**Kick-off: soft hip assist exosuit**

Our customer equips gait laboratories and clinics. It fits each suit to one site's wearers, and its own technicians adjust and repair it there. They want a suit that helps both hips to extend in walking, without a hard frame round the legs. We expect to build ten a year.

**What it must do**
- Pull each thigh with up to 200 N, from 4% to 42% of that leg's stride and with the peak at 28%, at one stride a second.
- Let the wearer sit down in it, and walk with the power off.
- Measure the pull and the leg's motion at each thigh, and send the data by radio.
- Have a latching stop within reach of the wearer's hand that removes motor power.

**Limits**
- 5 kg in all, with the battery.
- Whatever is carried on the back stands no more than 120 mm off it and is no wider than 280 mm, so that the elbows swing free.
- The wearer is about 1.7 m tall. Waist and thighs must each adjust by 30 mm either way.
- Use is indoors and dry, at 10 to 30 °C.

**What it must take**
- The customer's software runs on a real-time module of 78 x 51 mm and a single-board computer of 85 x 56 mm. Both ride on the suit.
- The sites have chargers for 22.2 V packs. Level walking may draw 60 W on average. One charge must last 20 minutes, and the pack must be changed without tools.

**Service**
Anything that wears in the pull's path must be replaceable at the site.

**Cost**
Aim for €12,000 a suit, parts and assembly, with any tooling paid off in the first year. Processes and suppliers are open.

**Design reasoning**

**What 200 N at the thigh means**

A pull behind the thigh acts about 120 mm from the hip's axis, so 200 N gives 24 N m there. The lever falls to about 90 mm as the thigh comes forward, which leaves 18 N m. The pull has to travel further than the leg does, because belt, brace and flesh give way. I estimate 95 mm at full pull, still to be tested. Sitting down needs about 151 mm the other way.

**No joint at the hip**

A motor at each hip would need 24 N m there. It would also need a hard frame lined up with each wearer's joint, and it would sit where the arms swing. I let the skeleton be the joint and pull the thigh with a 1.5 mm stainless rope from a pack on the back.

A bare rope from pack to thigh would drag the pack down on the shoulders with 200 N. A Bowden sheath carries that force back as compression, so the pull acts mainly between belt and thigh. The belt is therefore a load-bearing piece, with a sewn yoke over the hips.

**One motor or two**

The two legs pull at different times: 4% to 42% of the stride for one, 54% to 92% for the other. One motor could wind one rope while it pays out the other. Sitting rules that out, because both ropes must then pay out 151 mm together. Each leg gets its own actuator.

**A gear that the leg can turn back**

The rope runs on a pulley at 40 mm radius, so 200 N needs 8.0 N m. With a tenth lost in gears and sheath it is 8.9 N m. A flat motor 60 mm across gives 0.57 N m rated and 1.63 N m peak. Driving directly, it is about five times too weak. A 50:1 reducer would allow a smaller motor, but the leg would feel a given rotor's inertia (50 / 8.43)² = 35 times more strongly than with the ratio I choose.

One planetary stage is enough: a sun of 14 teeth, three planets of 52 on fixed pins, and a ring of 118 cut inside the pulley. 118 / 14 = 8.43, which gives 4.8 N m rated and 13.7 N m peak. The pulse of each stride, taken as a sine squared, averages 8.9 x √0.375 x √0.38 = 3.4 N m rms, below the rating. Winding 147 mm in the 0.24 s before the peak asks for about 146 rpm on average; unloaded, the pulley reaches 22.2 x 250 / 8.43 = 658 rpm.

At 8.9 N m each tooth contact carries 8.9 / (3 x 0.0295) = 100 N. Sun and planets are hardened 16MnCr5 with module 0.5, and the planets are 6 mm wide. The pulley is hard-anodised 7075. Tooth strength and wear are still to be worked out.

**A pulley that never crosses its rope**

The groove is a helix of 2.5 mm lead, so neighbouring turns lie 1 mm apart. The housing stands 0.6 mm off the drum, and slack 1.5 mm rope cannot climb out. Standing, 474 degrees of rope lie on the pulley. It pays out 240 degrees, or 168 mm, which covers sitting and leaves 234 degrees on. It winds in 210 degrees, or 147 mm.

One 65 x 85 x 10 bearing round the ring gear carries the pulley and keeps the actuator 31.5 mm thick. The price is that the rope pulls 8.5 mm beside the bearing's middle, so this single row takes 200 x 8.5 = 1.7 N m of tilt.

**Laying out the back**

Electronics stacked behind the actuators would stand about 16 + 35.5 + 81 = 132.5 mm off the back, over the limit. I set the actuators side by side below, tilted 12 degrees to follow the small of the back, and the electronics above. The pack is 244 mm wide over its terminal boxes and stands about 16 + 85 = 101 mm off the back at the fan screws.

A folded 3 mm aluminium plate inside the vest spreads the load on an 8 mm cushion.

**Getting the pull into soft thighs**

The rope's line lies 13 mm outside the middle of the shell behind the thigh anchor, which makes 200 x 13 = 2.6 N m of tipping. On the anchor's own foot of 44 x 34 mm that would press with 6 x 2,600 / (44 x 34²) = 0.3 MPa at the edge. A rolled 2 mm shell of 5052 inside the brace, 108 x 89 mm, brings it down to about 0.02 MPa.

The load cell hangs on a cradle and a bronze swivel pin, so that the rope lines it up and doesn't bend it. At the belt, the rope leaves through a hardened stainless trumpet with a 19 mm bell radius. An acetal patch keeps it from sawing the yoke.

**Made ten at a time**

There are eleven different plastic boxes and holders. At some €5,000 a mould they would add €5,500 to each suit in the first year, nearly half the cost aim. I print them in PA12, with heat-set inserts where screws go into them. This also allows boxes that are open on one side, with posts and ports built in.

Housings and the anchors that take the ropes are milled from 6061, and turned parts come from bar. Cloth is cut flat and sewn. Left and right actuators differ only in housing and pulley. The ring gear is shaped, so its teeth run out into a wider bore.

**Supply, leads and the stop**

A six-cell pack of 1.3 Ah slides over a finger latch and plugs in outside its box. It holds 22.2 x 1.3 = 29 Wh. A 15 A fuse feeds the power board with its two servo drives. Phase leads and encoder leads go down each side. One lead per leg runs round the hip, forks, and is tied to a keeper on the brace, so that a snag ends there and not at the sensor. Leads into the fan box have loops, so the box lifts off while plugged in.

The stop button sits on the left hip. One contact drops the relay of the motor supply, and the other opens both drives' safe torque off.

**Assembly and repair**

Each actuator is built up from its front cover: pins, planets, pulley, carrier, housing, then rotor. The stator comes last, guided by a mandrel in the shaft's centre, because the magnets would pull it aside across a 0.6 mm gap.

To change a rope, the technician takes off the fan with its seat and reaches the nipple and its keeper screw through a window in the rear cover. The new rope is cut to the wearer's length at the thigh, and a ferrule is swaged on.

**Check against the brief**

- Pull of 200 N: met by the motor, 13.7 N m peak against 8.9. Pulse shape at one stride a second, and the seams under it: to be tested.
- Sitting: 168 mm of rope pays out against an estimated need of 151, to be tested on wearers.
- Walking unpowered: there is no brake and the gear turns back; the drag is to be tested.
- Measurement and radio: met, with a 445 N load cell and an inertial sensor on each thigh, and a 2.4 GHz radio on the pack.
- Stop: met, for the left hand; it latches until twisted.
- Mass: met, 4.28 kg of 5.
- Pack: met, 101 mm off the back and 244 mm wide, against 120 and 280.
- Fit: met for 30 mm either way. The belt closes 40 mm tighter or 70 wider, the braces 35 tighter or 60 wider. When tighter, the cloth's ends overlap at the front. The dummy's shoulders, 1.4 m up, suit a 1.7 m wearer.
- Indoor use at 10 to 30 °C: motor and drive temperatures, and the pack in the cold, are to be tested.
- Customer's module and computer: met, both are in the upper housing, at 78 x 51 and 85 x 56 mm.
- 22.2 V: met. 60 W: not shown. My estimate of 43 + 6 + 11 for motors, fans and electronics lies right at the limit. The motors' losses must be worked out over a stride, and the draw tested.
- 20 minutes: about 25 expected, to be tested. Pack change without tools: met.
- Replacing what wears: met. Rope, sheath, the belt anchor with its trumpet and the thigh anchor with its bushes, cradle and pin come off with screws, and the gears with their actuator. The acetal patch and the hook and loop have to be unpicked and sewn on again.
- €12,000: not costed. Parts, assembly and tooling must be priced before release. Printing and the shared actuator parts serve it.

Weak spots that stay open:
- As the belt gives, the sheath draws nearly straight and the vest takes part of the pull. The sheath's spare length must be set by the belt's measured give.
- The trumpet guides the rope up to 36 degrees, which I expect at about 40 degrees of hip flexion. Beyond that the rope may bear on the lip, so the pull must be light when the wearer sits. The customer's software must see to that, which is still to be agreed.
- The pulley's single bearing carries all the tilt. How far its play lets the ring gear lean needs a sum.

design.py (build123d, millimetres) builds the pieces and their assembly, and ends with product, the parts list, where each made piece names the folder of its shop programs. Its other words: bodies: what moves as one, the first standing still; joins: how the copies of a body hold; joints: a tree, each at 0 in the pose drawn; couples: gears, screws, belts and cables; cables: drawn only; order: each copy with the way it comes from, and how far; show: about six seconds of the product at work; stands: false if it is held, hung or bolted down; limbs: a latch, tab or flap that bends as part of its piece; yearly: how many are made in a year; spec: the ratings, loads, sizes and flows of such a product; drives: what moves each axis. Part 1 of 5:

FILE: design.py
import functools
import math

from build123d import *

# Soft hip-extension exosuit. x is the wearer's right, y his front; z = 0 lies 400 above his soles.

SIDES = (-1, 1)
HAND = {-1: "Left", 1: "Right"}
UP = (Align.CENTER, Align.CENTER, Align.MIN)
DOWN = (Align.CENTER, Align.CENTER, Align.MAX)

TRUNK = [  # height, half width, back, front, fullness
    (345, 22, -40, 26, 2), (362, 70, -76, 52, 2), (395, 128, -104, 70, 2.4), (440, 165, -120, 82, 2.7), (490, 170, -126, 90, 2.8),
    (540, 158, -117, 96, 2.8), (590, 145, -105, 102, 2.8), (645, 143, -104, 104, 2.8), (700, 142, -103, 103, 2.8), (755, 144, -106, 107, 2.8),
    (810, 147, -115.5, 114, 2.8), (860, 151, -118.5, 121, 2.8), (905, 166, -118, 121, 2.7), (945, 194, -115, 106, 2.5), (982, 200, -104, 78, 2.4),
    (1008, 184, -86, 55, 2.4), (1024, 150, -71, 38, 2.3), (1036, 112, -66, 33, 2.2), (1048, 78, -62, 36, 2), (1064, 61, -57, 43, 2), (1084, 57, -52, 48, 2)]
LEG = [(90, 0), (93, -60), (91, -125), (84, -203), (75, -294), (65, -365), (60, -425)]  # radius, height from the hip
HIP = (92, -8, 470)
LEG_SPREAD = 5.5
LEG_END = 471.5
LEG_SWING = (-25, 7, 40)  # the sockets leave room for a stride
HIP_LEVER = 120  # from the hip's axis to the rope

# ---- Textiles
WEB_T, WEB_W, WEB_WIDE, WEB_BRACE = 1, 25, 38, 50
BAR_D = 3  # the bars of rings, loops, ladder locks and buckle
EYE = BAR_D / 2 + 0.1 + WEB_T / 2  # from a bar's axis to the middle of the webbing round it
LAP = WEB_T + 0.15  # from a strap to the free end that lies on it
TAB_L, SPARE, FOLD_AT, FOLD_R = 20, 100, 48, 2  # each strap that is set runs on past its lock; the side straps turn over there and hang down
BINDING_W, BINDING_T, BINDING_SINK = 5, 0.5, 0.15  # the seam draws it into the cloth
LOOP_SPAN, LADDER_SPAN, BUCKLE_SPAN = 12, 14, 39  # from bar to bar
LOCK_LIP = 9  # from a ladder lock's bar to the lip against which the strap presses its own free end
FACE_T, LINING_T = 3, 5
PAD_T = FACE_T + LINING_T
SHOULDER = [  # centre line of the right pad, the way each panel faces, radius of the corner
    ((88, -106, 992), (0.16, -0.7, 0.7), 0), ((109, -60, 1030), (0.28, -0.2, 0.94), 60), ((120, -2, 1040), (0.3, 0.33, 0.9), 45),
    ((123, 48, 1017), (0.28, 0.75, 0.58), 50), ((125, 93, 964), (0.34, 0.93, 0.1), 55), ((128, 102.6, 868), (0.85, 0.5, -0.32), 18),
    ((153, 46, 830), None, 0)]
SHOULDER_W = [58, 62, 62, 58, 56, 50, 32]
D_RING_AT, CHEST_AT = 31, 73  # down the pad's chest panel
CHEST_Y = 129  # the chest strap's middle
TOP_LOCK_AT, TOP_LOCK_TURN = (62, 147), 16  # the lower bar of each ladder lock that carries the pack; its tab is sewn on turned toward the shoulder
LIFTER_KNEE, LIFTER_IN, LIFTER_SEWN = 31, 13, 44  # past the lock, inboard of the pad's middle, and its length on the pad
PAD_BAND_AT = 28  # a band is stitched across the pad, over the end of its tab
VEST_T, BACK_PLATE_T, CUSHION_T = 5, 3, 8
VEST = [(0, 149, 20), (46, 164, 6), (84, 160, 10), (88, 100, 60), (122, 12, 30), (118, -72, 16)]  # half width, height over the kink, corner
BACK_PLATE = [(0, 128, 0), (70, 128, 22), (72, 90, 60), (90, 0, 60), (86, -66, 18)]
CUSHION = [(0, 138, 0), (72, 138, 25), (74, 90, 60), (92, 0, 60), (88, -68, 20)]
VEST_BOSS = 9
VEST_SCREWS = [(-46, 80), (46, 80), (-56, 24), (56, 24)]
BELT_T, YOKE_T, FLAP_T, TAPE_T = 3, 3, 2, 1
WAIST = [(0, 143, 80), (18, 145, 66), (40, 140, 62), (68, 120, 95), (90, 104, 0)]  # a quarter of the belt's inside: bearing, distance, next corner
BELT_TOP, BELT_H = 704, 111
FLAP_TOP, FLAP_H, CLOSURE_DROP, CLOSURE_H = 695, 104, 9, 75  # hook and loop lie under the flap
FRONT_ANCHOR = (1, 133)  # toward the centre line, and down from the belt's top
YOKE_TOP, YOKE_FLARE = 606, 14
REAR_ANCHOR = (0, 99)
BRACE_T, BRACE_H, BRACE_DROP, BRACE_TAPER = 2, 90, 203, 5.6
THIGH = [(0, 84, 72), (45, 84, 48), (90, 83, 0)]
STRAP_REACH = [THIGH[0], (45, 84, 40), (67, 86.4, 40), THIGH[2]]  # the brace's strap starts beside the anchor, in the middle of a corner
BRACE_TURN = 18  # the load cell sits outboard of the thigh's middle
BRACE_BAND_H, STRAP_DROP, CELL_DROP, IMU_DROP = 28, 55, 20, 52
CROWN, STEM_W = 6, 38  # brace and band rise over the thigh anchor, so that its holes lie three diameters from their edge
ANCHOR_HOLES = [(-13, 7), (13, 7), (-9, -6), (9, -6)]
ANCHOR_PLAN = [(-14, -12, 4), (14, -12, 4), (19, 12, 4), (-19, 12, 4)]
ANCHOR_PAD, ANCHOR_PAD_T = [(-15, -25, 14), (15, -25, 14), (26, 17, 8), (-26, 17, 8)], 5
ANCHOR_T, BACKING_T, BACKING_H, BACKING_BOSS = 2.5, 2, 4.5, 6  # the bosses stop the screws when the cloth is squeezed by a sixth
BELT_FLANGE_T, ANCHOR_WELL = 5, 6.5  # the belt anchor's flange takes the socket's moment at each stride; its screws sit in counterbores
# A curved shell inside each brace takes the anchor's tipping moment, 2.6 N m at full pull, and lays it on the thigh at 0.02 MPa
SHELL_T, SHELL_LINING_T, STANDOFF_D, STANDOFF_L, STANDOFF_ROOM = 2, 3, 4.2, 4.5, 4.8
SHELL_SECTION = [THIGH[0], (45, 82.5, 36), THIGH[2]]
SHELL = [(18, -3, 20), (36, 5, 30), (54, 7, 8), (50, 86, 12)]  # half width, down from the brace's top, corner
SEWING_HOLE = 1.8
CLEAR_M2, CLEAR_M25, CLEAR_M3, LOOSE_M3 = 2.4, 2.9, 3.4, 4

# ---- Actuator; its z runs from the front cover's face away from the wearer. All inside it
KINK = 12  # the frame's lower half follows the small of the back
ACT_X, ACT_Y = 57, -47
ACT_D, ACT_T, COVER_T, EDGE_BREAK = 93, 31.5, 2, 0.3
BACK_Z = ACT_T - COVER_T
RIM_R, RIM_SCREWS, RIM_START, RIM_TAP = 44.4, 6, 15, 6.5
DOWEL_D, DOWEL_L, DOWEL_IN, DOWEL_CLEAR, FRONT_DOWEL, REAR_DOWEL = 2, 6, 4.2, 2.2, 180, 225  # one clocks each cover
LUG_R, LUG_W, LUG_ANGLES = 52, 9, (45, 135, 225)
BIG_BORE, BIG_D, BIG_W, BIG_Z = 65, 85, 10, 3  # bearing 6813
SUN_BORE, SUN_D, SUN_W = 4, 8, 3  # bearing MR84
PIN_BORE, PIN_D, PIN_W = 5, 11, 5  # bearing 685
SUN_SEAT, SUN_FRONT, SUN_REAR, END_PLAY = SUN_D - 0.005, -0.7, 29.2, 0.1
BOSS_D, LIP_D, LIP_T, DISC_D, DISC_T = 13, 6.8, 0.8, 58, 1
MODULE, SUN_TEETH, PLANET_TEETH, RING_TEETH, SHIFT, BACKLASH = 0.5, 14, 52, 118, 0.3, 0.03
PLANETS, PLANET_START = 3, 135
ORBIT = MODULE * (SUN_TEETH + PLANET_TEETH) / 2
PLANET_Z, PLANET_W, SUN_Z, SUN_FACE = 3.5, 6, 3, 7
CARRIER_Z, CARRIER_T, CARRIER_D, CARRIER_BORE, POST_R, POST_D, COLLAR_D, PIN_END_D = 10, 2, 60.2, 11, 20, 7, 6.6, 4
LABYRINTH = 0.4  # between the carrier's rim and the pulley
ROPE_D, ROPE_R, ENTRY_Z, ROPE_Z = 1.5, 40, 20, 16.5  # stainless rope 7 x 19; it enters its groove at one height, and the outlet lies at that of its loaded lay
GROOVE_LEAD, GROOVE_TIP, GROOVE_ANGLE = 2.5, 1.2, 30  # the groove is a helix, so that no lay meets another
DRUM_D, DRUM_BEVEL, PULLEY_BORE, PULLEY_END, PULLEY_ROOM = 81.8, 1.4, 65, 23, 83  # the housing stands too near the drum for slack rope to leave its groove
NIPPLE_D, NIPPLE_L, NIPPLE_R, KEEPER_ANGLE, KEEPER_TAP = 4, 6, 36, 7, 5
WAY_W, NOTCH_W, NOTCH_START, RELIEF_DEEP = 2, 4, 10, 2
SERVICE_W, SERVICE_ANGLE, SERVICE_SPAN = 8, 18, 12
WRAP = 155.5 * 360 / RING_TEETH  # from the nipple to the outlet, with the wearer standing
OUTLET_W, OUTLET_Y, OUTLET_TOP, ROPE_HOLE = 13.5, -42, 26, 5
SLEEVE_D, SLEEVE_L, SLEEVE_IN, SLEEVE_GROOVE, SLEEVE_NECK, SLEEVE_BORE, SLEEVE_EYE, SHEATH_D = 9, 19.5, 8, 2.5, 6.5, 3.2, 2, 4.8
STATOR_D, STATOR_BORE, STACK_Z, STACK_L, COIL_H, COIL_D, SLOTS = 60, 43, 15.5, 10, 3, 56.4, 18
AIR_GAP, ROTOR_BORE, ROTOR_Z, ROTOR_L, POLES = 0.6, 33, 14.5, 12, 20
SHAFT_D, SHAFT_FLAT, HUB_BORE, HUB_FLOOR, CUP_D, CUP_Z = 5, 2, 30, 17, 63.5, 16  # the usual 5 x 4.5 D shaft, for a stock broach
RING_D, RING_Z, RING_W, RING_HUB, READER_R, READER_PITCH = 16, 21, 4, 8, 11, 6
LEAD_ANGLE, LEAD_W, LEAD_R, LEAD_FLOOR, LEAD_SCREW, LEAD_COVER_T = 45, 8, 19, 25.8, (37, 7.5), 1
VENT_R, VENT_W, VENT_SPAN = 23, 5, 46
FAN_S, FAN_T, FAN_PITCH, FAN_HOLE, FAN_BORE, FAN_HUB, FAN_BLADES = 60, 15, 50, 4.3, 57, 29, 7
GUARD_WIRE, GUARD_RINGS, GUARD_BEND = 1.6, (8.5, 14.5, 20.5, 26.5), 7
SEAT_D, SEAT_LIFT, SEAT_T, SEAT_COLLAR = 82, 3.5, 1.5, 5
TERMINAL = (25, -5, 65, 44, 34.5)  # left, bottom, right, top, height
TERMINAL_POSTS, TERMINAL_SOCKET, TERMINAL_LEADS, TERMINAL_SEAM, TERMINAL_VENT = [(60.5, 0), (60.5, 26)], (53, 19), (37, 26.5), 10.5, (32, 39.5)
# 147 of rope is wound in, of which belt, brace and flesh take 95 at full pull; 168 is paid out, of which sitting takes 151. Over half a turn stays on the pulley.
PULLEY_RANGE = (-210, 240)
RATED, PEAK, RPM, PULL = 4.8, 13.74, 664, 200  # the speed is that on a charged battery, at 25.2 V

# ---- Back module; its y runs up from the frame's kink, its z away from the wearer
PLATE_T, TRAY_H, LID_T, WALL = 4, 25, 3, 2
LID_Z = TRAY_H + LID_T
TRAY = [(101, 10, 6), (78, 105, 14)]
TRAY_ROOM = [(97, 13, 4), (76.3, 99, 8)]
TRAY_TOP = TRAY[1][1]
LID_SCREWS = [(-91, 18), (91, 18), (-60, 100.5), (60, 100.5)]
KNOB_X, BOSS_OD = 63, 8
BOARD_T, BOARD_Z = 1.6, 7
CARRIER_BOARD = [(-85, 14, 2), (85, 14, 2), (85, 39, 2), (75, 78, 2), (75, 96, 4), (18, 96, 2), (18, 39, 2), (-85, 39, 2)]
CARRIER_SCREWS = [(-80.5, 34.5), (-29, 18)]
SOM_AT, SOM_SIZE, SOM_HOLES, SOM_ROWS, SOM_TOP = (48.5, 56), (51, 78), (43, 70), 30, 10.4
SBC_AT, SBC_SIZE, SBC_HOLES, SBC_T = (-27, 68), (85, 56), (58, 49), 1.4  # Raspberry Pi pattern, M2.5
SBC_SHIFT = -10
GPIO_Y, GPIO_H, GPIO_PITCH, GPIO_COLUMNS = 24.5, 8.5, 2.54, 20  # its 40-pin header
COMPUTER_PINS = [(2, 2), (3, 20), (5, 21), (6, 24)]  # from the carrier's plug to the header: 5 V, ground, TX to RXD4, RX to TXD4
RADIO_PINS = [4, 6, 8, 10]  # on the header: 5 V, ground, TXD0, RXD0
JACK_X, JACK_Y, JACK_SIZE = 13.5, 12, (16, 15.8, 13.2)  # RJ45
JACK_PEGS = [(3.25, 6.35, 5.46), (1.57, 8.13, 8.89)]  # its pegs and shield legs: hole, half their pitch, from the mouth
BOX_W, BOX_Y, BOX_H, BOX_TOP, BOX_WALL, ROOF_T, DECK_Z = 158, 24, 70, 81, 2.5, 5.5, 67
BOX_ROOF = BOX_Y + BOX_H
FAN_X, FAN_Y = 31, 58
BOX_POSTS, POST_WELL, POST_FLOOR = [(x, y) for x in (-73.5, 73.5) for y in (29.5, 88.5)], 6.2, 3.5
SEAM, WING_SEAM = 0.6, 64
POWER_SIZE, POWER_Y, POWER_Z, POWER_HOLES = (132, 58), 57.5, 32, (124, 50)
DRIVE_SIZE, DRIVE_H, DRIVE_ROWS, DRIVE_SCREWS = (35, 30), 14, 29, [(-11, -10), (11, 10)]
DRIVE_PIN_D, DRIVE_PINS = 1.8, [(DRIVE_ROWS / 2, 5 * (2 - k)) for k in range(5)]
SINK_SIZE, SINK_BASE, SINK_H, FIN_T, FINS = (40, 34), 3, 15, 1.5, 8
POWER_LINK, CARRIER_LINK, LINK_PINS, COMPUTER_PLUG = (-15, 33), (-43, 33), 8, (-8, 34.5)  # the leads between the boards
PHASE_PLUG, ENCODER_PLUG, BATTERY_PLUG, STOP_PLUG = (55, 58), (57.5, 72.8), (-51, 80.5), (-53, 39)  # on the power board
MR60, MR60_PITCH, MR60_PIN, XT30, XT30_PITCH = (20.5, 8.2, 16), 6.5, 2.8, (10.2, 5.2, 9.5), 5  # the sockets' width, thickness and length
MOTOR_FAN_PLUGS, BOX_FAN_PLUG, SWITCH_PLUG = [(-22, 38), (-13, 38)], (31, 33), (0, 47.5)
SWITCH_PITCH, SWITCH_PLUG_H = 2.5, 9.8  # the main switch has a JST XH plug, which fits none of the fans' JST PH sockets
CELL_SIZE, CELL_X, CELL_SPARE = (76, 34, 38), -4.7, 2.5  # a usual 6S 1.3 Ah pack; its bay takes one that is 2 larger each way, or has swollen
BATTERY_PAD, PAD_RAMP, PAD_PITCH, PAD_SINK = (56, 5.5, 10), (14, 1.5), 16, 1  # foam strips, squeezed by a third, take up that room
BATTERY_BOX, BATTERY_WALL, BATTERY_Z = (92, 38.5, 45), 1.6, LID_Z + 0.3
BAY_MIDDLE, CELL_Y, CELL_MIDDLE = BATTERY_Z + BATTERY_BOX[2] / 2, BOX_ROOF + BATTERY_BOX[1] - BATTERY_WALL - CELL_SIZE[1], BATTERY_Z + BATTERY_WALL + CELL_SIZE[2] / 2
HATCH_AT, HATCH, INLET_AT, INLET_DEEP = (39.5, 52), (7, 12), (56, 54), 4  # in the fan box's roof: x, z
LATCH_Y, LATCH_L, LATCH_W, LATCH_BARB, LATCH_RAMP, LATCH_TURN = BOX_ROOF + 23, 26, 16, 4, 9, 10  # its barb reaches 2 past the pack's rounded edge
BOX_LUGS, BOX_LUG = [(-36, BOX_ROOF + 2), (36, BOX_ROOF + 2)], (10, 2.4)
TAB_SCREWS, EAR_SCREWS = [(-6.5, 77), (6.5, 77)], [(-50, 77), (50, 77)]  # x, z
LEAD_CLIP, SENSOR_LEAD_D = (7, -86, 17), 4.5  # on the frame's lower half
RADIO_BOX, RADIO_Z, RADIO_FOOT, RADIO_PORT = (62, 43, 21), 13.5, 47, 136
ELBOW_AT, ELBOW_TURN, ELBOW_D, ELBOW_L, ELBOW_HOLE = (-11, 142), 197, 8.5, 17, 6
STOP_BOX, STOP_DROP, STOP_PORT_Z = (28, 44, 20), 66, 9  # on the left hip, with the button facing outward
STOP_D, STOP_NECK, STOP_COLLAR, STOP_COLLAR_H, STOP_NUT_H = 16, 9.5, 20, 2.5, 4  # short-bodied emergency stop button for a 16.2 hole
STOP_HEAD, STOP_HEAD_H, STOP_RISE, STOP_TRAVEL = 30, 13, 20.5, 4
STOP_DEEP, STOP_TERMS, STOP_TERM_W, STOP_TAB = 12.5, (7, 6), 2.8, 4.5
LOAD_CELL, IMU = (17, 19, 7), (31.5, 28, 13)
IMU_SCREWS, IMU_SOCKET, IMU_PLUG = [(-13, -11), (13, 11)], (5, 5, 8), (6.8, 17)  # M5 round connector: thread, its length, its height
IMU_LEAD_D, CELL_LEAD_D, FORK, CELL_PLUG = 3, 1.5, (8, 20), (5, 9)  # the sensor lead's branches, its moulded fork, and each half of the cell's in-line plug
FORKS_AT = [((140, -80, 45), (-0.1, -0.1, -1)), ((98, -48, 44), (-0.3, -0.1, -1))]  # left and right, from the brace's middle: place, heading
CELL_PLUGS_AT = [((88, -64, -88), (-0.3, 0.2, 1)), ((86, -40, -60), (-0.1, 0, -1))]
LEAD_KEEPER, LEAD_KEEPER_DROP, BRIDGE_D, BRIDGE_Z = (12, 56, 3.6), 58, 5, 3.8  # on the brace's outer side
GRIPS = [(20, CELL_LEAD_D), (-20, IMU_LEAD_D)]
TIE, TIE_HEAD, TIE_BITE = (2.5, 1), (5, 4.7, 3.6), 0.3  # cable tie 2.5 x 100
SOCKET_Y, SOCKET_RISE, SOCKET_AIM = -11, 12, 20  # the yoke flares outward, so the sheath's socket is aimed back in at the thigh
GUIDE_D, GUIDE_OUT, GUIDE_STEM, GUIDE_IN, GUIDE_THROAT, GUIDE_BELL, GUIDE_LIP = 12.5, 6.5, 7, 5, 2, 19, 0.8
PATCH_X, PATCH_Y, PATCH_W, PATCH_T, PATCH_LIFT, PATCH_LIP, PATCH_BEND = 5, (-33, -57), 24, 1, 0.45, (4, 2), 10  # on the yoke's tab, from the anchor's middle
CRADLE_Y, CRADLE_W, CRADLE_H, CRADLE_T, CRADLE_PLAY, EAR_T = -16.5, 34, 11, 10, 0.2, 4
PIVOT_D, PIVOT_L, BUSH_D, BUSH_L, BUSH_FLANGE, BUSH_T = 4, 6, 5.5, 4, 9.5, 0.75  # shoulder screw and flanged bush
SWIVEL_D, SWIVEL_SLOT, CELL_RISE = 7, (7.2, 3.3), 9.2
CRADLE_SWING, SWIVEL_SWING = (-6, 28), (-20, 20)  # off the cloth, and sideways
CELL_Z, CLEVIS, CLEVIS_WINDOW, CLEVIS_BRIDGE = 9.5, (14, 16, 8), (6, 7), 3
FERRULE_D, FERRULE_L, ROPE_PASS = 4.5, 6, 2


# ---- Helpers
def polar(radius, angle):
    return (radius * math.cos(math.radians(angle)), radius * math.sin(math.radians(angle)))


def rounded(corners):
    """A face through corners (x, y, radius); no fillet takes more than half of an edge."""
    points = [Vector(x, y) for x, y, _ in corners]
    arcs = []
    for k, corner in enumerate(points):
        back, ahead = points[k - 1] - corner, points[(k + 1) % len(points)] - corner
        half = math.radians(back.get_angle(ahead)) / 2
        reach = min(corners[k][2] / math.tan(half), 0.49 * back.length, 0.49 * ahead.length)
        if reach < 0.05 or half > math.radians(89.7):
            arcs.append([corner])
            continue
        back, ahead, radius = back.normalized(), ahead.normalized(), reach * math.tan(half)
        arcs.append([corner + back * reach, corner + (back + ahead).normalized() * radius * (1 / math.sin(half) - 1), corner + ahead * reach])
    edges = [Edge.make_three_point_arc(*arc) for arc in arcs if len(arc) == 3]
    edges += [Edge.make_line(a[-1], b[0]) for a, b in zip(arcs, arcs[1:] + arcs[:1])]
    face = Face(Wire(edges))
    return face if face.normal_at().Z > 0 else -face


def both_halves(half):
    return half + [(-x, y, r) for x, y, r in half[::-1] if x]


def at(frame, *point):
    return (frame * Pos(*point)).position


def way(frame, *direction):
    return at(frame, *direction) - frame.position


def sided(frame, side):
    """A frame of the right side, as it stands on either side."""
    origin, x, z = (Vector(side * v.X, v.Y, v.Z) for v in (frame.position, way(frame, 1, 0, 0), way(frame, 0, 0, 1)))
    return Plane(origin, x, z).location


def mirrored(piece):
    with BuildPart() as left:
        add(mirror(piece, Plane.YZ, mode=Mode.PRIVATE))
    return left.part


# ---- Cloth: a flat pattern is draped along a path of rows (corner, the way the next panel faces, radius of the corner)
def unroll(path, thickness):
    """The plane of each flat panel, the bends between them, and the path's corners in the pattern."""
    points = [Vector(row[0]) for row in path]
    ways = [(b - a).normalized() for a, b in zip(points, points[1:])]
    normals = []
    for k, ahead in enumerate(ways):
        if path[k][1] is None:  # straight webbing takes the twist that its run gives it
            axis = normals[-1].cross(ahead - ways[k - 1]).normalized()
            a, b = (v - axis * v.dot(axis) for v in (ways[k - 1], ahead))
            normal = normals[-1].rotate(Axis((0, 0, 0), axis), math.degrees(math.atan2(a.cross(b).dot(axis), a.dot(b))))
        else:
            normal = Vector(path[k][1])
        normals.append((normal - ahead * normal.dot(ahead)).normalized())
    panels, bends, marks = [Plane(points[0], ways[0], normals[0])], [], [Vector()]
    for k in range(1, len(ways)):
        panel, before, after = panels[-1], normals[k - 1], normals[k]
        across = before.cross(after).cross(before).normalized()
        across *= math.copysign(1, across.dot(ways[k - 1]))
        angle = -math.copysign(math.radians(before.get_angle(after)), across.dot(after))
        radius = path[k][2] + thickness / 2
        setback, length = radius * math.tan(abs(angle) / 2), radius * abs(angle)
        heading = panel.to_local_coords(panel.origin + across)
        start = panel.to_local_coords(points[k]) - heading * setback
        bends.append((start, heading, length, angle, radius))
        marks.append(start + heading * (length / 2))
        fold = Pos(points[k]) * Location((0, 0, 0), across.cross(before), math.degrees(angle)) * Pos(-points[k])
        panels.append(Plane(fold * Pos(across * (2 * setback - length)) * panel.location))
    return panels, bends, marks + [panels[-1].to_local_coords(points[-1])]


def rolled(face, plane, start, heading, length, angle, radius, thickness):
    """The part of a pattern that lies in one bend: a tube, trimmed square to its wall."""
    sense, middle = math.copysign(1, angle), Plane(start + heading * (length / 2), heading, (0, 0, 1))
    spots = [[middle.to_local_coords(edge @ (k / 8)) for k in range(9)] for edge in face.outer_wire().edges()]
    rims = [[Edge.make_spline([(depth * math.tan(p.X / radius), p.Y, -sense * depth) for p in run], parameters=list(range(9))) for run in spots]
            for depth in (0.8 * (radius - thickness / 2) * math.cos(angle / 2), radius + thickness)]
    trim = Solid(Shell([Face.make_surface_from_curves(a, b) for a, b in zip(*rims)] + [Face(Wire(rim)) for rim in rims]))
    axis = Plane((0, -500, 0), (0, 0, sense), (0, 1, 0))
    tube = Solid.make_cylinder(radius + thickness / 2, 1000, axis) - Solid.make_cylinder(radius - thickness / 2, 1000, axis)
    place = plane.location * Plane(start + Vector(0, 0, sense * radius), heading, (0, 0, 1)).location * Rot(0, -math.degrees(angle) / 2, 0)
    return [place * solid for solid in (tube & trim).solids()]


def parted(faces, plane):
    """What lies behind a plane, and what lies before it."""
    parts = [part for face in faces for part in split(face, plane, Keep.BOTH, Mode.PRIVATE).faces()]
    return [[part for part in parts if side * plane.to_local_coords(part.center(CenterOf.MASS)).Z > 0] for side in SIDES]


def draped(path, thickness, pattern, holes=()):
    """One textile piece; holes are (panel, place in the pattern, diameter)."""
    panels, bends, _ = unroll(path, thickness)
    rest, zones = [pattern], []
    for plane, bend in zip(panels, bends + [None]):
        flat = rest
        if bend:
            start, heading, length = bend[:3]
            flat, rest = parted(rest, Plane(start, z_dir=heading))
            curved, rest = parted(rest, Plane(start + heading * length, z_dir=heading))
        zones += [Solid.extrude(plane.offset(-thickness / 2).location * face, plane.z_dir * thickness) for face in flat]
        if bend:
            zones += [solid for face in curved for solid in rolled(face, plane, *bend, thickness)]
    with BuildPart() as cloth:
        add(zones[0].fuse(*zones[1:], glue=True, tol=1e-3))
        for panel, place, d in holes:
            with Locations(panels[panel].location * Pos(place)):
                Cylinder(d / 2, 3 * thickness, mode=Mode.SUBTRACT)
    return cloth.part


def strip(path, thickness, widths, corner=0, shift=0):
    """The pattern of a band that follows its path, with its middle shifted across."""
    marks = unroll(path, thickness)[2]
    widths = widths if isinstance(widths, list) else [widths] * len(marks)
    rows = [(marks[0], widths[0])]
    for k in range(1, len(marks) - 1):
        chord = (marks[k + 1] - rows[-1][0]).normalized()
        if abs(chord.cross(marks[k] - rows[-1][0]).Z) > 0.3 or widths[k] != widths[k + 1]:
            rows.append((marks[k], widths[k]))
    rows.append((marks[-1], widths[-1]))
    edges = {1: [], -1: []}
    for k, (mark, width) in enumerate(rows):
        ways = [(b[0] - a[0]).normalized() for a, b in zip(rows, rows[1:])][max(k - 1, 0):k + 1]
        mitre = (ways[0] + ways[-1]).normalized()
        for side, edge in edges.items():
            p = mark + Vector(-mitre.Y, mitre.X) * ((shift + side * width / 2) / mitre.dot(ways[0]))
            edge.append((p.X, p.Y, 900 if len(ways) == 2 else corner))
    return rounded(edges[-1] + edges[1][::-1])


def spot(path, thickness, panel, along, down):
    """A place in the pattern, measured from the middle of one flat panel."""
    _, bends, marks = unroll(path, thickness)
    a = marks[panel] + bends[panel - 1][1] * (bends[panel - 1][2] / 2) if panel else marks[0]
    b = marks[panel + 1] - bends[panel][1] * (bends[panel][2] / 2) if panel < len(bends) else marks[-1]
    ahead = (b - a).normalized()
    return (a + b) / 2 + ahead * along + Vector(ahead.Y, -ahead.X) * down


def tailored(path, thickness, corners):
    """A pattern through corners (panel, along, down, radius)."""
    return rounded([(*tuple(spot(path, thickness, *corner[:3]))[:2], corner[3]) for corner in corners])


def seat(path, thickness, panel, along, down):
    """The frame on the cloth's outer face there: x along the path, z outward."""
    plane, place = unroll(path, thickness)[0][panel], spot(path, thickness, panel, along, down)
    ahead = spot(path, thickness, panel, along + 1, down) - place
    return plane.location * Plane(place + Vector(0, 0, thickness / 2), ahead, (0, 0, 1)).location


def hoop(quarter, first, last, height, lift, thickness, flare=0):
    """The path round a waist or thigh from the side at one bearing to that at another, lifted off the skin."""
    half = [(a, d, quarter[k - 1][2]) for k, (a, d, _) in enumerate(quarter)][1:]
    half += [(180 - a, d, r) for a, d, r in quarter[-2::-1]]
    sides = [(a + turn, d + lift + thickness / 2, r + lift) for turn in (-360, -180, 0, 180, 360) for a, d, r in half]
    rows = []
    for (a0, d0, _), (a1, d1, radius) in zip(sides, sides[1:]):
        if a1 >= first and a0 <= last:
            (c0, s0), (c1, s1) = polar(1, a0), polar(1, a1)
            skew = c0 * s1 - s0 * c1
            rows.append((Vector((d0 * s1 - d1 * s0) / skew, (c0 * d1 - c1 * d0) / skew, height), (c1, s1, math.tan(math.radians(flare))), radius))
    return rows


def shortened(path, gap=0):
    """A hoop that starts and ends in the middle of a side."""
    first, last = ((a[0] + b[0]) / 2 + (b[0] - a[0]).normalized() * gap for a, b in (path[:2], path[:-3:-1]))
    return [(first, *path[0][1:]), *path[1:-1], (last, None, 0)]


def eye(bar, tail=TAB_L - 3):
    """The start of a strap that is folded round a bar and sewn to itself; it runs on along the bar's x."""
    return [(at(bar, tail, 0, WEB_T + 0.35 - EYE), way(bar, 0, 0, -1), 0), (at(bar, -EYE, 0, EYE + 0.5), way(bar, 1, 0, 0), WEB_T),
            (at(bar, -EYE, 0, -EYE), way(bar, 0, 0, 1), WEB_T)]


def reeved(bar, *rows):
    """The start of a strap that slides round a bar; the rows lead from the bar out to its free end."""
    tail = [(eye(bar)[1][0], way(bar, 0, 0, 1), 0), *rows]
    return [(point, -panel.z_dir, radius) for (point, _, radius), panel in zip(tail[:0:-1], unroll(tail, WEB_T)[0][::-1])] + eye(bar)[1:]


def doubled(bar, along):
    """Where a free end lies on its own strap."""
    return at(bar, along, 0, LAP - EYE)


def lifted(path, thickness, lift, layer):
    """The path of a layer whose underside lies so far over a cloth's underside."""
    normals = [panel.z_dir for panel in unroll(path, thickness)[0]]
    shift = lift + (layer - thickness) / 2
    return [(Vector(row[0]) + (a + b) * (shift / (1 + a.dot(b))), b, row[2] + lift) for row, a, b in zip(path, normals[:1] + normals, normals + normals[-1:])]


def with_spare(bar, *rows):
    """A strap from a bar along the rows, whose free end lies back on it."""
    _, knee, ahead = lifted([(at(bar, 0, 0, -EYE), way(bar, 0, 0, 1), 0), *rows[:2]], WEB_T, LAP, WEB_T)
    end = knee[0] + (ahead[0] - knee[0]).normalized() * (SPARE - (knee[0] - bar.position).length)
    return reeved(bar, (doubled(bar, LOCK_LIP), way(bar, 0, 0, 1), 4), knee, (end, None, 0)) + list(rows)


def binding(pattern, *open_at):
    """The rim of a pattern, but for what lies before the planes."""
    rim = [pattern - Face(pattern.outer_wire().offset_2d(-BINDING_W))]
    for plane in open_at:
        rim = parted(rim, plane)[0]
    return max(rim, key=lambda face: face.area)


def webbing(path, width):
    return path, WEB_T, strip(path, WEB_T, width)


def on_pad(panel, along):
    """A frame on the right shoulder pad's outer face, so far along one of its panels."""
    start, end = Vector(SHOULDER[panel][0]), Vector(SHOULDER[panel + 1][0])
    return Plane(start, end - start, unroll(SHOULDER, PAD_T)[0][panel].z_dir).location * Pos(along, 0, PAD_T / 2)


# ---- Where things sit
PACK = Location((0, -134, 800), (90, 0, 0))  # on the frame's back, at its kink: y up, z away from the wearer
LOWER = PACK * Rot(KINK, 0, 0)
ON_BAR = Pos(0, 0, EYE + WEB_T / 2)
BACK = Rot(0, 0, 180)
REAR_LOOP = on_pad(0, -5) * ON_BAR
D_RING = on_pad(4, D_RING_AT) * BACK * ON_BAR
SIDE_LOCK = on_pad(5, 62) * BACK * ON_BAR
TOP_LOCK = PACK * Pos(*TOP_LOCK_AT) * Rot(0, 0, -90 - TOP_LOCK_TURN) * ON_BAR
CHEST_SEAT = Plane(on_pad(4, CHEST_AT).position, way(on_pad(4, 0), 0, 0, 1).cross(Vector(0, 0, -1)), way(on_pad(4, 0), 0, 0, 1)).location
BUCKLE = sided(CHEST_SEAT * Pos(18, 0, 0) * BACK * ON_BAR, -1)


def second_bar(frame, span):
    return frame * Pos(-span, 0, 0) * BACK


def pad_layer(lift, thickness, narrower):
    path = lifted(SHOULDER, PAD_T, lift, thickness)
    return path, thickness, strip(path, thickness, [width - narrower for width in SHOULDER_W], 8)


def cut_shoulder_pad():
    return pad_layer(LINING_T, FACE_T, 0)


def cut_pad_lining():
    return pad_layer(0, LINING_T, 2)


def cut_pad_binding():
    path, _, pattern = pad_layer(PAD_T - BINDING_SINK, BINDING_T, 0)
    *_, corner, end = unroll(path, BINDING_T)[2]
    return path, BINDING_T, binding(pattern, Plane(end - (end - corner).normalized() * 10, z_dir=end - corner))


def cut_tab(width):
    return webbing(eye(Location()) + [((TAB_L, 0, -EYE), None, 0)], width)


def cut_yoke_strap():
    bar = second_bar(REAR_LOOP, LOOP_SPAN)
    start, ahead = at(bar, 0, 0, -EYE), way(bar, 1, 0, 0)
    knee = start + ahead * ((PACK.position.Y + VEST_T + WEB_T / 2 - start.Y) / ahead.Y)
    return webbing(eye(bar, 8) + [(knee, (0, -1, 0), 4), (knee + Vector(-12, 0, -26), None, 0)], WEB_WIDE)


def cut_lifter():  # straight webbing: it keeps its line over the lock's lip, and where it lands on the pad
    bar, land = second_bar(TOP_LOCK, LADDER_SPAN), on_pad(1, 0) * Pos(0, LIFTER_IN, WEB_T / 2)
    knee, facing = (at(bar, LIFTER_KNEE, 0, -EYE), None, 6), way(land, 0, 0, 1)
    flight = unroll([(at(bar, 0, 0, -EYE), way(bar, 0, 0, 1), 0), knee, (land.position, None, 0)], WEB_T)[0][-1].z_dir
    ahead = (land.position - knee[0]).normalized().rotate(Axis((0, 0, 0), flight.cross(facing)), flight.get_angle(facing))
    return webbing(with_spare(bar, knee, (land.position, None, 50), (land.position + ahead * LIFTER_SEWN, None, 0)), WEB_W)


def cut_side_strap():
    bar = second_bar(SIDE_LOCK, LADDER_SPAN)
    land = LOWER * Pos(108, -52, -VEST_T - WEB_T / 2)
    ahead, facing = way(bar, 1, 0, 0), way(bar, 0, 0, 1)
    down, out = facing.cross(facing.cross(Vector(0, 0, 1))).normalized(), Vector(facing.X, facing.Y).normalized()
    fold = doubled(bar, FOLD_AT)
    over = fold + (facing + (ahead + down) / (ahead - down).length) * (2 * FOLD_R + 2.5 * WEB_T)
    knee = over + down * 50
    tail = reeved(bar, (doubled(bar, LOCK_LIP), None, 4), (fold, None, FOLD_R), (over, None, FOLD_R), (knee, None, 60),
                  (knee + Vector(0, 0, -150), None, 300), (knee + out * 28 + Vector(0, 0, -265), None, 0))
    return webbing(tail + [(at(bar, 36, 0, -EYE), (1, -0.12, 0), 16), ((148, -52, 783), (0.8, -0.6, 0), 45),
                           (at(land, 8, 3, 0), way(land, 0, 0, 1), 12), (at(land, -12, -4, 0), None, 0)], WEB_W)


def cut_strap_end(side):
    length, drop, tip = {-1: (96, 18, 8), 1: (70, 7, 18)}[side]
    return webbing([((0, 0, 0), (0, 0, 1), 0), ((55, 0, 0), None, 40), ((length, 0, -drop), None, 0)], [WEB_W, WEB_W, tip])


def cut_chest_strap():
    bar, end = second_bar(BUCKLE, BUCKLE_SPAN), CHEST_SEAT * Pos(0, 0, WEB_T / 2)
    start, ahead = at(bar, 0, 0, -EYE), way(bar, 1, 0, 0)
    knee = start + ahead * ((CHEST_Y - start.Y) / ahead.Y)
    return webbing(with_spare(bar, (knee, (0, 1, 0.1), 20), ((-knee.X, knee.Y, knee.Z), way(end, 0, 0, 1), 60), (at(end, -24, 0, 0), None, 0)), WEB_W)


def vest_layer(lift, thickness, half, radius, hole):
    depth = -lift - thickness / 2
    path = [(at(PACK, 0, 0, depth) + Vector(0, 0, 100), (0, -1, 0), 0), (at(PACK, 0, -depth * math.tan(math.radians(KINK / 2)), depth), way(LOWER, 0, 0, 1), radius),
            (at(LOWER, 0, -100, depth), None, 0)]
    return path, thickness, rounded([(100 - y, x, r) for x, y, r in both_halves(half)]), [(0, Vector(100 - y, x), hole) for x, y in VEST_SCREWS]


def cut_vest_panel():
    return vest_layer(0, VEST_T, VEST, 6, VEST_BOSS + 0.5)


def cut_back_plate():  # stiffens the vest and spreads the module's weight
    return vest_layer(VEST_T, BACK_PLATE_T, BACK_PLATE, 4, LOOSE_M3)


def cut_back_cushion():
    return vest_layer(VEST_T + BACK_PLATE_T, CUSHION_T, CUSHION, 10, 12)


BELT = shortened(hoop(WAIST, 90, 450, BELT_TOP, 0, BELT_T), 1)
YOKE = hoop(WAIST, 180, 360, YOKE_TOP, BELT_T - 0.5, YOKE_T, YOKE_FLARE)
BRACE = shortened(hoop(THIGH, 90, 450, 0, 0, BRACE_T, -BRACE_TAPER), 1)
BRACE_BAND = shortened(hoop(THIGH, 180, 360, 0, BRACE_T, TAPE_T, -BRACE_TAPER), 0.2)
THIGH_SEAT = seat(BRACE_BAND, TAPE_T, 2, 0, CELL_DROP)


def anchor_holes(path, thickness, panel, along, down, d=BACKING_BOSS + 0.1):
    return [(panel, spot(path, thickness, panel, along + x, down - y), d) for x, y in ANCHOR_HOLES]


def cut_waist_belt():
    end, inward = len(BELT) - 2, FRONT_ANCHOR[0]
    tabs = [(panel, sense * inward + x, down, r) for panel, sense in ((1, -1), (end - 1, 1)) for x, down, r in ((-38, BELT_H, 12), (0, BELT_H + 72, 20), (38, BELT_H, 12))]
    marks = unroll(BELT, BELT_T)[2]
    corners = [(0, -BELT_H, 3), *[(*tuple(spot(BELT, BELT_T, *c[:3]))[:2], c[3]) for c in tabs], (marks[-1].X, -BELT_H, 3), (marks[-1].X, 0, 3), (0, 0, 3)]
    holes = anchor_holes(BELT, BELT_T, 1, -inward, FRONT_ANCHOR[1]) + anchor_holes(BELT, BELT_T, end - 1, inward, FRONT_ANCHOR[1])
    return BELT, BELT_T, rounded(corners), holes


def cut_belt_binding():
    path = lifted(BELT, BELT_T, BELT_T - BINDING_SINK, BINDING_T)
    return path, BINDING_T, strip(path, BINDING_T, BINDING_W, 1, -BINDING_W / 2)


def yoke_pattern(path, thickness):
    half = [(4, 0, 40, 3), (5, -34, 66, 8), (5, -18, 154, 22), (5, 26, 154, 26), (5, 32, 72, 60), (7, 0, 34, 60), (8, 0, 16, 4), (8, 0, 0, 2)]
    half += [(panel, 0, 0, 900) for panel in (7, 6, 5)] + [(4, 40, 0, 900)]
    return tailored(path, thickness, half + [(8 - panel, -along, down, r) for panel, along, down, r in half[:0:-1]])


def cut_hip_yoke():
    return YOKE, YOKE_T, yoke_pattern(YOKE, YOKE_T), [hole for panel in (3, 5) for hole in anchor_holes(YOKE, YOKE_T, panel, *REAR_ANCHOR)]


def cut_yoke_binding():
    path = lifted(YOKE, YOKE_T, YOKE_T - BINDING_SINK, BINDING_T)
    pattern = yoke_pattern(path, BINDING_T)
    top = tailored(path, BINDING_T, [(panel, 2 * (panel - 4), down, 0) for down, panels in ((-5, range(9)), (8, range(8, -1, -1))) for panel in panels])
    return path, BINDING_T, (binding(pattern) - top).faces().sort_by(SortBy.AREA)[-1]


def cut_wear_patch():  # it rises over the yoke's binding; the bare rope slides on it, and leaves the tab over its lip
    (start, end), (reach, drop), z = PATCH_Y, PATCH_LIP, PATCH_LIFT + PATCH_T / 2
    path = [((0, start, PATCH_T / 2), (0, 0, 1), 0), ((0, end, z), None, PATCH_BEND), ((0, end - reach, z - drop), None, 0)]
    length = unroll(path, PATCH_T)[2][-1].X
    holes = [(0, Vector(along, s * (PATCH_W / 2 - 3)), SEWING_HOLE) for along in (4, 9, 14) for s in SIDES]
    return path, PATCH_T, rounded([(0, -PATCH_W / 2, 2), (length, -PATCH_W / 2, 6), (length, PATCH_W / 2, 6), (0, PATCH_W / 2, 2)]), holes


def flap_layer(first, last, lift, thickness):
    """The flap is sewn to the belt's right half only. It rises across the front, and lies on hook and loop at the left."""
    right, left = (hoop(WAIST, first, last, FLAP_TOP, BELT_T + lift + closure, thickness) for closure in (0, 2 * TAPE_T))
    rows = [a if a[0].X > 0 else b for a, b in zip(right, left)]
    return [(row[0], (ahead[0] - row[0]).cross(Vector(0, 0, 1)), row[2]) for row, ahead in zip(rows, rows[1:])] + rows[-1:]


def cut_belt_flap(lift=0, thickness=FLAP_T):
    path = flap_layer(0, 162, lift, thickness)
    return path, thickness, tailored(path, thickness, [(0, 4, 0, 6), (0, 4, FLAP_H, 6), (5, 0, FLAP_H, 120), (7, 8, FLAP_H - 24, 30), (7, 8, 8, 30), (4, 0, 0, 900)])


def cut_flap_binding():
    path, _, pattern = cut_belt_flap(FLAP_T - BINDING_SINK, BINDING_T)
    return path, BINDING_T, binding(pattern, Plane(spot(path, BINDING_T, 0, 14, 0), z_dir=(-1, 0, 0)))


def cut_belt_hook_tape():  # sewn under the flap's free end
    path = hoop(WAIST, 112, 162, FLAP_TOP - CLOSURE_DROP, BELT_T + TAPE_T, TAPE_T)
    return path, TAPE_T, tailored(path, TAPE_T, [(0, -8, 0, 3), (0, -8, CLOSURE_H, 3), (2, 4, CLOSURE_H - 3, 26), (2, 4, 3, 26)])


def cut_belt_loop_tape():  # sewn on the belt's left half: the flap closes 40 tighter or 70 wider
    path = shortened(hoop(WAIST, 90, 180, FLAP_TOP - CLOSURE_DROP, BELT_T, TAPE_T), 5)
    return path, TAPE_T, strip(path, TAPE_T, CLOSURE_H, 3, -CLOSURE_H / 2)


def cut_loop_patch():
    path = flap_layer(90, 162, FLAP_T, TAPE_T)
    return path, TAPE_T, tailored(path, TAPE_T, [(0, 50, 9, 3), (0, 42, FLAP_H - 7, 20), (1, 0, FLAP_H - 7, 100), (3, 2, FLAP_H - 29, 26), (3, 2, 14, 26)])


def cut_flap_tape():  # leads the pull of the front anchor to the hip and to the closure
    path = flap_layer(18, 90, FLAP_T, TAPE_T)
    return path, TAPE_T, tailored(path, TAPE_T, [(0, -6, 22, 1), (0, -6, 36, 1), (2, -4, FLAP_H - 6, 2), (2, 22, FLAP_H - 6, 2), (3, 24, 59, 1), (3, 25, 47, 1), (2, 7, FLAP_H - 14, 6)])


def crowned(path, thickness, panel, height):
    """A band round the thigh that rises over the anchor, with a stem that leads the rope's pull down into the brace."""
    half = [(22, -CROWN, 30), (48, CROWN, 0), (STEM_W / 2, 2 * CROWN, 0), (STEM_W / 2, BRACE_H - 1, 3)]
    crown = tailored(path, thickness, [(panel, *corner) for corner in both_halves(half)])
    return (strip(path, thickness, height, 3, -height / 2) + crown).faces()[0]


def cut_thigh_brace():
    return BRACE, BRACE_T, crowned(BRACE, BRACE_T, 4, BRACE_H), anchor_holes(BRACE, BRACE_T, 4, 0, CELL_DROP, STANDOFF_ROOM)


def cut_brace_band():
    return BRACE_BAND, TAPE_T, crowned(BRACE_BAND, TAPE_T, 2, BRACE_BAND_H), anchor_holes(BRACE_BAND, TAPE_T, 2, 0, CELL_DROP, STANDOFF_ROOM)


def cut_brace_binding():  # from the band's end to the brace's opening
    path = lifted(shortened(hoop(THIGH, 0, 90, 0, 0, BRACE_T, -BRACE_TAPER), 1), BRACE_T, BRACE_T - BINDING_SINK, BINDING_T)
    return path, BINDING_T, strip(path, BINDING_T, BINDING_W, 1, -BINDING_W / 2)


def shell_layer(depth, thickness, margin):
    """A layer whose underside lies so deep under the thigh anchor's foot."""
    path = lifted(hoop(SHELL_SECTION, 225, 315, 0, BRACE_T, TAPE_T, -BRACE_TAPER), TAPE_T, TAPE_T - depth, thickness)
    half = [(x + margin, down + math.copysign(margin, down - CELL_DROP), r + margin) for x, down, r in SHELL]
    return path, thickness, tailored(path, thickness, [(1, *corner) for corner in both_halves(half)])


def cut_thigh_shell():
    path, _, pattern = shell_layer(STANDOFF_L, SHELL_T, 0)
    middle = unroll(path, SHELL_T)[0][1]
    return path, SHELL_T, pattern, [(1, middle.to_local_coords(at(THIGH_SEAT, x, y, SHELL_T / 2 - STANDOFF_L)), STANDOFF_D) for x, y in ANCHOR_HOLES]


def cut_shell_lining():
    return shell_layer(STANDOFF_L + SHELL_LINING_T, SHELL_LINING_T, 2)


# The brace is open at the front. A tongue from its outer side crosses the gap and carries the loop; the strap from its inner side
# is drawn through that loop and closes on itself, 35 tighter or 60 wider than here.
SLIDE = seat(BRACE, BRACE_T, 1, 2, STRAP_DROP) * ON_BAR


def round_brace(quarter, first, last, layer):
    """The middle line of a strap, so many layers of webbing off the brace."""
    drop = STRAP_DROP * math.cos(math.radians(BRACE_TAPER))
    return hoop(quarter, first, last, -drop, BRACE_T + layer * WEB_T - drop * math.tan(math.radians(BRACE_TAPER)), WEB_T, -BRACE_TAPER)


def cut_brace_tongue():
    side, bend, front, corner, _ = round_brace(THIGH, 0, 135, 0)
    return webbing(eye(second_bar(SLIDE, LOOP_SPAN), 15) + [(corner[0], front[1], 8), (front[0], bend[1], THIGH[1][2] + BRACE_T), (bend[0], side[1], THIGH[0][2] + BRACE_T), (side[0], None, 0)], WEB_BRACE)


def cut_brace_strap():  # loop tape, its pile outward
    corner, bend, end = round_brace(THIGH, 180, 225, 2)
    return webbing(reeved(SLIDE, corner, bend, (bend[0] + (end[0] - bend[0]) * 0.6, None, 0)) + shortened(round_brace(STRAP_REACH, 135, 247, 0), -1)[1:], WEB_BRACE)


def cut_brace_hook_tape():  # sewn on the strap's free end
    path = shortened(round_brace(THIGH, 180, 225, 1))
    return path, TAPE_T, strip(path, TAPE_T, WEB_BRACE - 2, 2)


def hip(side):
    return Pos(side * HIP[0], *HIP[1:]) * Rot(0, -side * LEG_SPREAD, 0)


def cuff(side):
    return hip(side) * Pos(0, 0, -BRACE_DROP) * Rot(0, 0, side * BRACE_TURN)


@functools.cache
def make_right_shoulder_pad():
    return draped(*cut_shoulder_pad())


def make_left_shoulder_pad():
    return mirrored(make_right_shoulder_pad())


@functools.cache
def make_right_pad_lining():
    return draped(*cut_pad_lining())


def make_left_pad_lining():
    return mirrored(make_right_pad_lining())


@functools.cache
def make_right_yoke_strap():
    return draped(*cut_yoke_strap())

def make_left_yoke_strap():
    return mirrored(make_right_yoke_strap())


@functools.cache
def make_right_lifter_strap():
    return draped(*cut_lifter())


def make_left_lifter_strap():
    return mirrored(make_right_lifter_strap())


@functools.cache
def make_right_side_strap():
    return draped(*cut_side_strap())


def make_left_side_strap():
    return mirrored(make_right_side_strap())


@functools.cache
def make_right_pad_binding():
    return draped(*cut_pad_binding())


def make_left_pad_binding():
    return mirrored(make_right_pad_binding())


@functools.cache
def make_right_brace_tongue():
    return draped(*cut_brace_tongue())


def make_left_brace_tongue():
    return mirrored(make_right_brace_tongue())


@functools.cache
def make_right_brace_strap():
    return draped(*cut_brace_strap())


def make_left_brace_strap():
    return mirrored(make_right_brace_strap())


def make_chest_strap():
    return draped(*cut_chest_strap())


def make_left_strap_end():
    return draped(*cut_strap_end(-1))


def make_right_strap_end():
    return draped(*cut_strap_end(1))


def make_narrow_tab():
    return draped(*cut_tab(WEB_W))


def make_wide_tab():
    return draped(*cut_tab(WEB_WIDE))


def make_brace_hook_tape():
    return draped(*cut_brace_hook_tape())


def make_vest_panel():
    return draped(*cut_vest_panel())


def make_back_plate():
    return draped(*cut_back_plate())


def make_back_cushion():
    return draped(*cut_back_cushion())


def make_waist_belt():
    return draped(*cut_waist_belt())


def make_hip_yoke():
    return draped(*cut_hip_yoke())


def make_belt_flap():
    return draped(*cut_belt_flap())


def make_flap_binding():
    return draped(*cut_flap_binding())


def make_yoke_binding():
    return draped(*cut_yoke_binding())


def make_belt_binding():
    return draped(*cut_belt_binding())


@functools.cache
def make_right_brace_binding():
    return draped(*cut_brace_binding())


def make_left_brace_binding():
    return mirrored(make_right_brace_binding())


def make_belt_hook_tape():
    return draped(*cut_belt_hook_tape())


def make_belt_loop_tape():
    return draped(*cut_belt_loop_tape())


def make_loop_patch():
    return draped(*cut_loop_patch())


def make_flap_tape():
    return draped(*cut_flap_tape())


def make_thigh_brace():
    return draped(*cut_thigh_brace())


def make_brace_band():
    return draped(*cut_brace_band())


def make_thigh_shell():
    return draped(*cut_thigh_shell())


def make_shell_lining():
    return draped(*cut_shell_lining())


def make_wear_patch():
    return draped(*cut_wear_patch())


def pad_band_outline():
    return rounded(both_halves([(WEB_W / 2, s * (SHOULDER_W[0] / 2 - BINDING_W), 1) for s in SIDES]))


def make_pad_band():
    outline = pad_band_outline()
    with BuildPart() as band:
        extrude(outline, WEB_T)
    return band.part


# ---- The dummy
def dent():
    """Flesh gives under an anchor."""
    with BuildPart() as hollow:
        extrude(Pos(0, 0, -BACKING_H - ANCHOR_PAD_T) * rounded(ANCHOR_PAD), 12, taper=-30)
    return hollow.part


def make_dummy_leg():  # its foam gives under the brace's shell, as flesh does
    hollow = dent()
    with BuildPart() as leg:
        with BuildSketch(Plane.XZ):
            with BuildLine():
                top = CenterArc((0, 0), LEG[0][0], 90, -90)
                side = Spline(*LEG, tangents=((0, -1), (0, -1)))
                end = Spline(side @ 1, (0, -LEG_END), tangents=((0, -1), (-1, 0)))
                Line(end @ 1, top @ 0)
            make_face()
        revolve(axis=Axis.Z)
        with Locations(*[hip(side).inverse() * frame for side, frame in zip(SIDES, THIGH_ANCHORS)]):
            add(hollow, mode=Mode.SUBTRACT)
    return leg.part


def make_dummy_trunk():
    hollow = dent()
    with BuildPart() as trunk:
        for height, half, back, front, fullness in TRUNK:
            with BuildSketch(Plane.XY.offset(height)):
                with BuildLine():
                    turns = [polar(1, 15 * k) for k in range(24)]
                    reach = [(abs(c) ** fullness + abs(s) ** fullness) ** (-1 / fullness) for c, s in turns]
                    points = [(half * r * c, (front + back) / 2 + (front - back) / 2 * r * s) for r, (c, s) in zip(reach, turns)]
                    add(Edge.make_spline(points, periodic=True, parameters=list(range(25))))
                make_face()
        loft()
        for side in SIDES:
            with Locations(hip(side)):
                Sphere(LEG[0][0] + 0.2, mode=Mode.SUBTRACT)
            with Locations(*[Pos(hip(side).position) * Rot(swing, 0, 0) * Rot(0, -side * LEG_SPREAD, 0) for swing in LEG_SWING]):
                Cone(LEG[0][0] + 6, LEG[0][0] - 0.5, 170, align=DOWN, mode=Mode.SUBTRACT)
        with Locations(*FRONT_ANCHORS, *BELT_ANCHORS):
            add(hollow, mode=Mode.SUBTRACT)
    return trunk.part


# ---- Actuator
def broken(profile):
    """A turned outline of (radius, z); a third number chamfers that corner."""
    points = []
    for k, (r, z, *size) in enumerate(profile):
        for other in (profile[k - 1], profile[(k + 1) % len(profile)]) if size else ():
            step = Vector(other[0] - r, other[1] - z).normalized() * size[0]
            points.append((r + step.X, z + step.Y))
        points += [] if size else [(r, z)]
    return points


def turned(profile):
    with BuildPart() as body:
        with BuildSketch(Plane.XZ):
            with BuildLine():
                Polyline(broken(profile), close=True)
            make_face()
        revolve(axis=Axis.Z)
    return body.part


def tooth_flank(teeth, shift, thinner, root, tip):
    """Three points (radius, half the tooth's angle) of a 20 degree involute."""
    pressure, pitch = math.radians(20), MODULE * teeth / 2
    base = pitch * math.cos(pressure)
    half = (MODULE * (math.pi / 2 + 2 * shift * math.tan(pressure)) - thinner) / (2 * pitch) + math.tan(pressure) - pressure
    low = max(root, base)
    return [(r, math.degrees(half - math.tan(math.acos(base / r)) + math.acos(base / r))) for r in (low, (low + tip) / 2, tip)]


def gear_tip(teeth, shift):
    return MODULE * (teeth / 2 + 1 + shift)


def gear(teeth, shift):
    root = MODULE * (teeth / 2 - 1.25 + shift)
    flank = tooth_flank(teeth, shift, BACKLASH, root, gear_tip(teeth, shift))
    edges = []
    for k in range(teeth):
        middle, foot = 360 / teeth * k, flank[0][1]
        for side in SIDES:
            edges.append(Edge.make_three_point_arc(*[polar(r, middle + side * a) for r, a in flank]))
            if flank[0][0] > root:
                edges.append(Edge.make_line(polar(root, middle + side * foot), polar(flank[0][0], middle + side * foot)))
        edges.append(Edge.make_line(*[polar(flank[2][0], middle + side * flank[2][1]) for side in SIDES]))
        edges.append(Edge.make_line(polar(root, middle + foot), polar(root, middle + 360 / teeth - foot)))
    return Face(Wire(edges))


RING_TIP, RING_ROOT = MODULE * (RING_TEETH / 2 - 1 - SHIFT), MODULE * (RING_TEETH / 2 + 1.25 - SHIFT)
RING_END = CARRIER_Z - LABYRINTH


def ring_outline():
    flank = tooth_flank(RING_TEETH, -SHIFT, -2 * BACKLASH, RING_TIP, RING_ROOT)
    gap = [(r, -a) for r, a in flank] + flank[::-1]
    return [polar(r, 360 / RING_TEETH * (k + 0.5) + a) for k in range(RING_TEETH) for r, a in gap]


def arc_slots(radius, width, span, angles):
    with BuildSketch() as slots:
        for angle in angles:
            SlotArc(Edge.make_three_point_arc(*[polar(radius, angle + k * span / 2) for k in (-1, 0, 1)]), width)
    return slots.sketch


RIM_HOLES = [polar(RIM_R, RIM_START + 360 / RIM_SCREWS * k) for k in range(RIM_SCREWS)]
PLANET_ANGLES = [PLANET_START + 360 / PLANETS * k for k in range(PLANETS)]
PIN_HOLES = [polar(ORBIT, a) for a in PLANET_ANGLES]
POST_HOLES = [polar(POST_R, a + 180) for a in PLANET_ANGLES]
LUG_HOLES = [polar(LUG_R, a) for a in LUG_ANGLES]
FAN_HOLES = [(x * FAN_PITCH / 2, y * FAN_PITCH / 2) for x in SIDES for y in SIDES]
LEAD = Rot(0, 0, LEAD_ANGLE)
LEAD_HOLES = [tuple(at(LEAD, LEAD_SCREW[0], s * LEAD_SCREW[1]))[:2] for s in SIDES]
READER_HOLES = [tuple(at(LEAD, READER_R, s * READER_PITCH / 2))[:2] for s in SIDES]
SERVICE_ANGLES = [SERVICE_ANGLE, 2 * LEAD_ANGLE - SERVICE_ANGLE]  # a window for each hand: the motor's air leaves here, and a worn rope is lifted out
FRONT_DOWEL_HOLES = [polar(RIM_R, a) for a in (FRONT_DOWEL, 2 * PLANET_START - FRONT_DOWEL)]  # one for each hand
REAR_DOWEL_HOLE = polar(RIM_R, REAR_DOWEL)
DIAMOND_HOLES = [tuple(at(LEAD, x, y))[:2] for x, y in FAN_HOLES]
BIG_TOP = BIG_Z + BIG_W
SET_SCREW_Y = OUTLET_Y + SLEEVE_IN - 1.5 * SLEEVE_GROOVE


def drill_point(d):
    return d / 2 / math.tan(math.radians(59))


def drilled(d, depth, under=None):
    """A drilled hole from z = 0 down, with the drill's point; a tapped one goes on at its core size."""
    core = [(under[0] / 2, -depth), (under[0] / 2, -under[1])] if under else []
    r, z = core[-1] if under else (d / 2, -depth)
    return turned([(0, 0), (d / 2, 0), (d / 2, -depth), *core, (0, z - drill_point(2 * r))])


def housing_outline():
    with BuildSketch() as outline:
        Circle(ACT_D / 2)
        with Locations((ACT_D / 2, 0)):
            Rectangle(OUTLET_W, -OUTLET_Y, align=(Align.MAX, Align.MAX))
        fillet(outline.vertices().sort_by_distance((ACT_D / 2 - OUTLET_W, -ACT_D / 3))[0], 3.5)
        fillet(outline.vertices().sort_by_distance((ACT_D / 2, OUTLET_Y))[0], 1)
    return outline.sketch


@functools.cache
def make_right_housing():
    rim_hole, dowel_hole = drilled(2, RIM_TAP - 1.5, (1.6, RIM_TAP)), drilled(DOWEL_D, DOWEL_IN, (DOWEL_D - 0.2, DOWEL_IN + 1))
    bore = turned([(0, COVER_T), (BIG_D / 2 + 0.3, COVER_T), (BIG_D / 2, COVER_T + 0.3), (BIG_D / 2, BIG_TOP), (PULLEY_ROOM / 2, BIG_TOP),
                   (PULLEY_ROOM / 2, BACK_Z - 0.3), (PULLEY_ROOM / 2 + 0.3, BACK_Z), (0, BACK_Z)])
    socket, rope_hole, outline = drilled(SLEEVE_D + 0.1, SLEEVE_IN), drilled(ROPE_HOLE, -OUTLET_Y - 3), housing_outline()
    with BuildPart() as housing:
        with BuildSketch(Plane.XY.offset(COVER_T)):
            add(outline)
        extrude(amount=OUTLET_TOP - COVER_T)
        with Locations((0, 0, OUTLET_TOP)):
            Cylinder(ACT_D / 2, BACK_Z - OUTLET_TOP, align=UP)
        add(bore, mode=Mode.SUBTRACT)
        with Locations(LEAD * Pos(ACT_D / 2, 0, OUTLET_TOP)):  # the motor's leads leave here
            Box(12, LEAD_W, BACK_Z, align=UP, mode=Mode.SUBTRACT)
        with Locations(Location((ROPE_R, OUTLET_Y, ROPE_Z), (90, 0, 0))):  # seat of the Bowden sleeve, and the rope's way
            add(socket, mode=Mode.SUBTRACT)
            add(rope_hole, mode=Mode.SUBTRACT)
        with Locations((ROPE_R, SET_SCREW_Y, ROPE_Z)):
            Cylinder(1.5, OUTLET_TOP - ROPE_Z, align=UP, mode=Mode.SUBTRACT)
        with Locations(*RIM_HOLES):
            with Locations(Pos(0, 0, BACK_Z), Location((0, 0, COVER_T), (180, 0, 0))):
                add(rim_hole, mode=Mode.SUBTRACT)
        with Locations(Pos(*REAR_DOWEL_HOLE, BACK_Z), Location((*FRONT_DOWEL_HOLES[0], COVER_T), (180, 0, 0))):
            add(dowel_hole, mode=Mode.SUBTRACT)
    return housing.part


def make_left_housing():
    return mirrored(make_right_housing())


SPIGOT_D, REAR_SPIGOT_D, SPIGOT_BORE, SPIGOT_TOP = BIG_D - 0.04, PULLEY_ROOM - 0.04, 80, BIG_Z - 0.1
